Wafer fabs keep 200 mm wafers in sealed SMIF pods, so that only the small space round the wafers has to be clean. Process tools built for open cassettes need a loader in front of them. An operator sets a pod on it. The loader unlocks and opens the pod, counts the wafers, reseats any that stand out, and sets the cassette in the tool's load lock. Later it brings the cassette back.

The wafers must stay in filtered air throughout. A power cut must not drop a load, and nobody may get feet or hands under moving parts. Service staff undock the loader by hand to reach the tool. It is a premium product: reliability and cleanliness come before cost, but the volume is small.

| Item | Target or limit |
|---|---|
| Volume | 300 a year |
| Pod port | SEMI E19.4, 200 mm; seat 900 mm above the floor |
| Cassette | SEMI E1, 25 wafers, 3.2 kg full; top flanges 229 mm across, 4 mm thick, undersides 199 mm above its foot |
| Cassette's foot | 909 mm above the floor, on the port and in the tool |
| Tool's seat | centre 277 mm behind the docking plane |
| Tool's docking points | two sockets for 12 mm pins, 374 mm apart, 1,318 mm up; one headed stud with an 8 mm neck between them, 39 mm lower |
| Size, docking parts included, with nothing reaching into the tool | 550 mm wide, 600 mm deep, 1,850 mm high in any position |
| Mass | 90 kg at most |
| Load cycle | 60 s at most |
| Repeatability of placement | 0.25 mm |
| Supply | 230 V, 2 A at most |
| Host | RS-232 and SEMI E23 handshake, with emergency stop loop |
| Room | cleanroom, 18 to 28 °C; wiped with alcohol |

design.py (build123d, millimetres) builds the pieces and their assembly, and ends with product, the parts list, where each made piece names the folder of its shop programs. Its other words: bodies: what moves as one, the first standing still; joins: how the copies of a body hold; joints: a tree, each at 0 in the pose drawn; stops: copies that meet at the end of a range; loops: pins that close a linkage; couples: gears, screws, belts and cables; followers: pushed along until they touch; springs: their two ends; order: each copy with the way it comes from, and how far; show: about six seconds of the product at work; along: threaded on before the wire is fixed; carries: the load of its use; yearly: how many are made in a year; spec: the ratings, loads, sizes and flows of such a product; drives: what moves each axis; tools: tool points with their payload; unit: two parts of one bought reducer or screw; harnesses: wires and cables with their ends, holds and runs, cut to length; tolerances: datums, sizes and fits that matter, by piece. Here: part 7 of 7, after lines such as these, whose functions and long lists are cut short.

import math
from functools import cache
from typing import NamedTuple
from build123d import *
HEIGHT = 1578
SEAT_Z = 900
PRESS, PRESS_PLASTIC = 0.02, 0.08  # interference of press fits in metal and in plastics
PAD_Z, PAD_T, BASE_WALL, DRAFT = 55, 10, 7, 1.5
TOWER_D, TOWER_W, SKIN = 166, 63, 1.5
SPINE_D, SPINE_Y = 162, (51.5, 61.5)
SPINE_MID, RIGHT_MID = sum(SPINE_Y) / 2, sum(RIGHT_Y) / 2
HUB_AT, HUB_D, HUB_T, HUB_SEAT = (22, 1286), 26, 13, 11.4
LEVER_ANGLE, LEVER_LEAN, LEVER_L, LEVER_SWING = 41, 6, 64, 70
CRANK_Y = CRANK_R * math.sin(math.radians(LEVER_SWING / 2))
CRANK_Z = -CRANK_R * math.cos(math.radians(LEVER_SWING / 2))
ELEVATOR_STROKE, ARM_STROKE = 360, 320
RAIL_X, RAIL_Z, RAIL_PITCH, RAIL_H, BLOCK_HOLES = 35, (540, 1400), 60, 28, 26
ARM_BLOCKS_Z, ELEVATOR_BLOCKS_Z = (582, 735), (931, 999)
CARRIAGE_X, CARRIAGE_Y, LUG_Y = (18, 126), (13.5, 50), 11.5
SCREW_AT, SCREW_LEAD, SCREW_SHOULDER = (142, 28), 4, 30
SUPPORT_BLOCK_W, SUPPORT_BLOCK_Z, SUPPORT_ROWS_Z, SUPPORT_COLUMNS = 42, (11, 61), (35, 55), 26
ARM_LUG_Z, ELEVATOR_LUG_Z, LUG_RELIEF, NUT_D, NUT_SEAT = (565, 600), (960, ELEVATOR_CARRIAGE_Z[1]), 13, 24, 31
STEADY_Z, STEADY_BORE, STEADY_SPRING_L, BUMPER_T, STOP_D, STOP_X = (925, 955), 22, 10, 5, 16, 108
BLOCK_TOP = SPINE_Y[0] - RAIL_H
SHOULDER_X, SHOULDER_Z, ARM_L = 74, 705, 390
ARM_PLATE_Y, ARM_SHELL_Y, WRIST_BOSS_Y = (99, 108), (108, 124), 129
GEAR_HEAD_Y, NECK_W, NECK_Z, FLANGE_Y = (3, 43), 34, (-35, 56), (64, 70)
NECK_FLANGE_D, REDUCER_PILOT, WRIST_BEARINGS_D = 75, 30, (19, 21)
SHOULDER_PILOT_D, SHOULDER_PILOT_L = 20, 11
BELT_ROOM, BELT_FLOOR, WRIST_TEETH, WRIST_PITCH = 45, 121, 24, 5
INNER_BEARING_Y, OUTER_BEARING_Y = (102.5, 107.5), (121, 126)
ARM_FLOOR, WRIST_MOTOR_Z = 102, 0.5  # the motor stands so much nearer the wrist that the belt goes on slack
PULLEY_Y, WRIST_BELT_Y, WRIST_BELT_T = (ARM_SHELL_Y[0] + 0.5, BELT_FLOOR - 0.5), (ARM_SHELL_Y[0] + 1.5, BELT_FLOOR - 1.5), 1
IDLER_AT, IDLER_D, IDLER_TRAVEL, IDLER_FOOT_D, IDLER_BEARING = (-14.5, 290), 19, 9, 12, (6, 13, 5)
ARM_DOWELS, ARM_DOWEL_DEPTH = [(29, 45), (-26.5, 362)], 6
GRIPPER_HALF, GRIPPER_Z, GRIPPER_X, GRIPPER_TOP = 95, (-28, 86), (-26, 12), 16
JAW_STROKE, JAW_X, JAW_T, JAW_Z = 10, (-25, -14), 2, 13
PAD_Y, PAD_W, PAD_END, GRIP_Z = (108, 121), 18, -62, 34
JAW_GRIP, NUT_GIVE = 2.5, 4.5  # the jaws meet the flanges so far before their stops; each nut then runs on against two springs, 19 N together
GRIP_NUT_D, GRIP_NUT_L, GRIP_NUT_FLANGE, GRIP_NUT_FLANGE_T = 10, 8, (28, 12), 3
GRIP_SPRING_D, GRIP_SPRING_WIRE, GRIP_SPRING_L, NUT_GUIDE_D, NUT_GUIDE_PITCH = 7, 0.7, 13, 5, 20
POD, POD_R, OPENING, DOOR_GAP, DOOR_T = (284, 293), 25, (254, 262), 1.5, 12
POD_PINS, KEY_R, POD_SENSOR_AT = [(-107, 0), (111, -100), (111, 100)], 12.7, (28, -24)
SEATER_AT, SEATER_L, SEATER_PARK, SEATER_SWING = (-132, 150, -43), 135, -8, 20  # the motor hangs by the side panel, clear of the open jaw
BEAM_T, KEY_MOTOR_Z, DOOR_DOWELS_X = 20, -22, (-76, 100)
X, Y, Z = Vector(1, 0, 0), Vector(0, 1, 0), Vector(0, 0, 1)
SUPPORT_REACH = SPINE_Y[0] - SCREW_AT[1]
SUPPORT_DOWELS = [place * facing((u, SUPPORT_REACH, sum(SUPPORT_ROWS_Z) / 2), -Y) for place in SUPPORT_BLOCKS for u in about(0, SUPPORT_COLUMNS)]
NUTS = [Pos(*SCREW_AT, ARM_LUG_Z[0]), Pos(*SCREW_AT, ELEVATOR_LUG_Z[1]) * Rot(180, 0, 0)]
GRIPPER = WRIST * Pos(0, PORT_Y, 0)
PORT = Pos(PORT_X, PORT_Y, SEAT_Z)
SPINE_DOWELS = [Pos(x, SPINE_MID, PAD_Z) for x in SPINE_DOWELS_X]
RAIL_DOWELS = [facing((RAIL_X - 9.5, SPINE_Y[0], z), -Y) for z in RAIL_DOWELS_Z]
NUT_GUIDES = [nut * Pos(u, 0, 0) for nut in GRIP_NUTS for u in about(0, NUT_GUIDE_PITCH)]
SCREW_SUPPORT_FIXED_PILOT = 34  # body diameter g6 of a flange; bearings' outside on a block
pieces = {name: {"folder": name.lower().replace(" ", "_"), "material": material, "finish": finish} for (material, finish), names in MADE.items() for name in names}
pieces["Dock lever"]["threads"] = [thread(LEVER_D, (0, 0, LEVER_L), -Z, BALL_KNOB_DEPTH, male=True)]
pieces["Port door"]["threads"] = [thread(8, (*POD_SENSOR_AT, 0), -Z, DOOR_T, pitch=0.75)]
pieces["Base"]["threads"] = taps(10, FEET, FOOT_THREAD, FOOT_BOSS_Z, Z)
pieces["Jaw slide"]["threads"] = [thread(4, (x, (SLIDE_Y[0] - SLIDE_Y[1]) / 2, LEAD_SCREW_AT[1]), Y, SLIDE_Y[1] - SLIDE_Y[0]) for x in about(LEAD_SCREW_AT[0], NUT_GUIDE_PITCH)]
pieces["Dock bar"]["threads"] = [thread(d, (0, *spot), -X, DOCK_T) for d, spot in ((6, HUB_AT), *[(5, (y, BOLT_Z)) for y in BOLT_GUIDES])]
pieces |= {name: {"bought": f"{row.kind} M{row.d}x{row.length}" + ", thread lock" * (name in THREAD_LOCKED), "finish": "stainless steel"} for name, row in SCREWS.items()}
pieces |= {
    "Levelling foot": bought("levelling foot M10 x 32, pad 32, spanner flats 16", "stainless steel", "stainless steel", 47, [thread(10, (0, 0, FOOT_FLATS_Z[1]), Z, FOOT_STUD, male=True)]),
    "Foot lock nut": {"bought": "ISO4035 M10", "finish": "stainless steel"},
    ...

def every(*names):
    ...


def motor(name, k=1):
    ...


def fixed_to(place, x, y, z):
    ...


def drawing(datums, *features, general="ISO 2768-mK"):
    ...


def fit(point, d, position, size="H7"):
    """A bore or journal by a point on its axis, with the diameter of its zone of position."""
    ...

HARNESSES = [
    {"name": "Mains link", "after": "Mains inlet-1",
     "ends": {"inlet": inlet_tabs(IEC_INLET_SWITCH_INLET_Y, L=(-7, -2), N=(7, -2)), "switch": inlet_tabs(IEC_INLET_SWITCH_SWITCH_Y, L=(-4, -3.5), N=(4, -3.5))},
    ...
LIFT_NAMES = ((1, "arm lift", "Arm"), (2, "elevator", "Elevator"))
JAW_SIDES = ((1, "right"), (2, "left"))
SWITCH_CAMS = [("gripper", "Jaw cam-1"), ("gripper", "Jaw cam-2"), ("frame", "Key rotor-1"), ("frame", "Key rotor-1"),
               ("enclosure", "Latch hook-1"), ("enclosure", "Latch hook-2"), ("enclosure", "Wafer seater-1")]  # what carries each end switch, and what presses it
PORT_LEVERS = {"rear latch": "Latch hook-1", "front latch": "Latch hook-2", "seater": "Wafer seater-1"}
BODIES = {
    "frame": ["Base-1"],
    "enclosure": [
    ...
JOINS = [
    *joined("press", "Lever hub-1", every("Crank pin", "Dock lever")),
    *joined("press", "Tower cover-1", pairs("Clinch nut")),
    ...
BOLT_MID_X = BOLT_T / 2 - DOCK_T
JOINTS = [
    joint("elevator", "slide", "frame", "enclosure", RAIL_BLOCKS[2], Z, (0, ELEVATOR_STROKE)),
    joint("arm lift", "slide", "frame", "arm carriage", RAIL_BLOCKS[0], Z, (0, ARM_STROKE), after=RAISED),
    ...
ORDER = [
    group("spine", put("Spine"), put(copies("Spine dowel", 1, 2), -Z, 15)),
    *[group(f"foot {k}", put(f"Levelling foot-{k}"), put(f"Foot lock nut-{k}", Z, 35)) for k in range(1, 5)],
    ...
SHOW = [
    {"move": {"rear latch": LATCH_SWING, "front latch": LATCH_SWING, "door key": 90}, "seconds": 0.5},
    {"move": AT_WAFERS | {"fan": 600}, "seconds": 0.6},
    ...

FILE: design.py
TOLERANCES = {
    "Base": drawing([(70, 30, PAD_Z)], fit(fixed_to(SPINE_DOWELS[0], 0, 0, -4), 5, 0.2), general="ISO 8062-3 DCTG 10"),
    "Spine": drawing([(RAIL_X, SPINE_Y[0], RAIL_Z[0]), (SPINE_D / 2, SPINE_MID, PAD_Z), (0, SPINE_MID, SEAT_Z)],
                     *[fit(fixed_to(dowel, 0, 0, 4), 5, 0.2) for dowel in SPINE_DOWELS], *[fit(fixed_to(dowel, 0, 0, -4), 4, 0.15) for dowel in RAIL_DOWELS + SUPPORT_DOWELS]),
    "Support block": drawing([(0, SUPPORT_REACH, SUPPORT_ROWS_Z[0])], fit((0, 0, SUPPORT_BLOCK_Z[0] + 8), SCREW_SUPPORT_FIXED_PILOT, 0.05),
                             fit((-SUPPORT_COLUMNS / 2, SUPPORT_REACH - 4, sum(SUPPORT_ROWS_Z) / 2), 4, 0.05)),
    "Screw steady": drawing([(SCREW_AT[0], SPINE_Y[0], STEADY_Z[0] + 5)], fit((*SCREW_AT, sum(STEADY_Z) / 2), STEADY_BORE, 0.05)),
    "Arm carriage": drawing([(RAIL_X, BLOCK_TOP, ARM_BLOCKS_Z[1])], fit(fixed_to(NUTS[0], 0, 0, NUT_SEAT / 2), NUT_D, 0.05)),
    "Elevator carriage": drawing([(RAIL_X, BLOCK_TOP, ELEVATOR_BLOCKS_Z[1])], fit(fixed_to(NUTS[1], 0, 0, NUT_SEAT / 2), NUT_D, 0.05)),
    "Shoulder neck": drawing([(0, CARRIAGE_Y[1], 15)], fit((0, FLANGE_Y[1] - 1.5, 0), REDUCER_PILOT, 0.03), fit((0, CARRIAGE_Y[1] + 3, 0), SHOULDER_PILOT_D, 0.03)),
    "Arm plate": drawing([(0, ARM_PLATE_Y[1], 50)], fit((0, sum(INNER_BEARING_Y) / 2, ARM_L), WRIST_BEARINGS_D[0], 0.05), *[fit((x, ARM_FLOOR, z), 3, 0.05) for x, z in ARM_DOWELS]),
    "Arm shell": drawing([(0, ARM_SHELL_Y[0], -30)], fit((0, sum(OUTER_BEARING_Y) / 2, ARM_L), WRIST_BEARINGS_D[1] - PRESS / 2, 0.05),
                         fit((ARM_DOWELS[1][0], ARM_SHELL_Y[0] + ARM_DOWEL_DEPTH / 2, ARM_DOWELS[1][1]), 3, 0.05)),
    "Idler pin": drawing([(IDLER_FOOT_D / 3, 0, WRIST_BELT_Y[1] - BELT_FLOOR)], fit((0, 0, IDLER_BEARING[2]), IDLER_BEARING[0], 0.1, "js6")),
    "Port door": drawing([(0, 50, -DOOR_T), (DOOR_DOWELS_X[0], 0, -8)], *[fit((*spot, -DOOR_T / 2), 4, 0.1) for spot in POD_PINS]),
    "together": [["Tongue", "Gusset"]],
}

product = {
    "name": "200 mm SMIF pod loader with cassette transfer arm",
    "yearly": 300,
    "pieces": pieces,
    "bodies": BODIES,
    "joins": JOINS,
    "joints": JOINTS,
    "followers": [{"joint": f"plunger {k}", "between": [f"End switch plunger-{k}", cam], "toward": -1} for k, (_, cam) in enumerate(SWITCH_CAMS, 1)],
    "stops": [{"joint": name, "at": at, "between": list(between)} for name, at, *between in (
        ("elevator", 0, "Elevator carriage-1", "Bumper-2"), ("elevator", ELEVATOR_STROKE, "Elevator carriage-1", "Stop buffer-2"),
        ("arm lift", 0, "Arm carriage-1", "Stop buffer-1"), ("arm lift", ARM_STROKE, "Arm carriage-1", "Bumper-1"),
        ("grip", 0, "Jaw slide-1", "Grip bridge-1"), ("grip", JAW_STROKE, "Jaw slide-1", "Gripper frame-1"),
        ("left jaw", 0, "Jaw slide-2", "Grip bridge-1"), ("left jaw", JAW_STROKE, "Jaw slide-2", "Gripper frame-1"),
        *[(f"{side} nut", at, f"Grip nut-{k}", stop) for k, side in JAW_SIDES for at, stop in ((0, f"Jaw slide-{k}"), (NUT_GIVE, f"Nut guide-{2 * k}"))],
        ("seater", SEATER_SWING, "Wafer seater-1", "Seater stop-1"),
        ("dock lever", 0, "Dock bolt-1", "Bolt guide-1"), ("dock lever", LEVER_SWING, "Dock bolt-1", "Bolt guide-1"))],
    "springs": [{"copy": f"Grip spring-{n}", "from": [f"{side} nut", fixed_to(NUT_GUIDES[n - 1], 0, 0, GRIP_NUT_FLANGE_T)],
                 "to": [f"{side} jaw", fixed_to(NUT_GUIDES[n - 1], 0, 0, GRIP_NUT_FLANGE_T + GRIP_SPRING_L)]} for k, side in JAW_SIDES for n in (2 * k - 1, 2 * k)],
    "loops": [{"between": ["dock bolt", "dock lever"], "type": "slot", "at": [BOLT_MID_X, HUB_AT[0] + CRANK_Y, HUB_AT[1] + CRANK_Z], "axis": list(X), "along": list(Z)}],
    "couples": [
        *[{"follows": f"{lift} screw", "drive": lift, "ratio": -360 / SCREW_LEAD, "between": [f"{screw} ball screw-1", f"{screw} ball nut-1"], "unit": True} for _, lift, screw in LIFT_NAMES],
        *[{"follows": f"{lift} rotor", "drive": f"{lift} screw", "between": [f"Motor pulley-{k}", f"Screw pulley-{k}"], "belt": f"Lift belt-{k}"} for k, lift, _ in LIFT_NAMES],
        {"follows": "shoulder rotor", "drive": "shoulder", "ratio": -100, "between": ["Wave generator-1", "Reducer output-1"], "unit": True},
        {"follows": "wrist rotor", "drive": "wrist", "between": ["Wrist drive pulley-1", "Wrist pulley-1"], "belt": "Wrist belt-1"},
        {"follows": "wrist idler", "drive": "wrist", "between": ["Idler roller-1", "Wrist pulley-1"], "belt": "Wrist belt-1", "crossed": True},
        {"follows": "grip rotor", "drive": "grip", "ratio": -360, "between": ["Grip lead screw-1", "Grip nut-1"], "unit": True},
        {"follows": "left jaw", "drive": "grip rotor", "ratio": -1 / 360, "between": ["Grip nut-2", "Grip lead screw-1"], "unit": True}],
    "drives": [{"joint": name, "by": by, "rated": rated, "peak": peak, "speed": speed, "brake": brake} for name, by, rated, peak, speed, brake in (
        ("elevator", motor("Lift motor", 2), 480, 1100, 57.2, True),
        ("arm lift", motor("Lift motor"), 480, 1100, 100, True),
        ("shoulder", motor("Shoulder motor"), 24, 50, 45, True),
        ("wrist", motor("Wrist motor"), 3, 6, 90, True),
        ("grip", every("Grip motor", "Grip lead screw"), 55, 100, 10, False),
        ("door key", motor("Key motor"), 1.5, 2.5, 36, False),
        *[(name, motor("Port motor", k), 0.25, 0.6, 60, False) for k, name in enumerate(PORT_LEVERS, 1)],
        ("fan", every("Fan stator", "Fan impeller"), 0.08, 0.15, 18000, False))],
    "tools": [{"on": "Gripper lid-1", "at": fixed_to(GRIPPER, GRIPPER_X[0] - SKIN, 0, GRIP_Z), "payload_kg": 3.2},
              {"on": "Port plate-1", "at": fixed_to(PORT, 0, OPENING[1] / 2 + 8, 0), "payload_kg": 2}],
    "order": ORDER,
    "show": SHOW,
    "harnesses": HARNESSES,
    "tolerances": TOLERANCES,
    "carries": [{"on": ["Port door-1"], "newtons": 60}],
    "spec": {"size": [None, None, HEIGHT], "volts": 230, "watts": 200, "wafer": 200, "range_c": [18, 28], "grams": 77400,
             "mates": [["Port plate-1", "SMIF pod shell 200, SEMI E19.4"], ["Port door-1", "SMIF pod door 200, SEMI E19.4"], ["Jaw pad-1", "cassette flange 200, SEMI E1"]]},
}
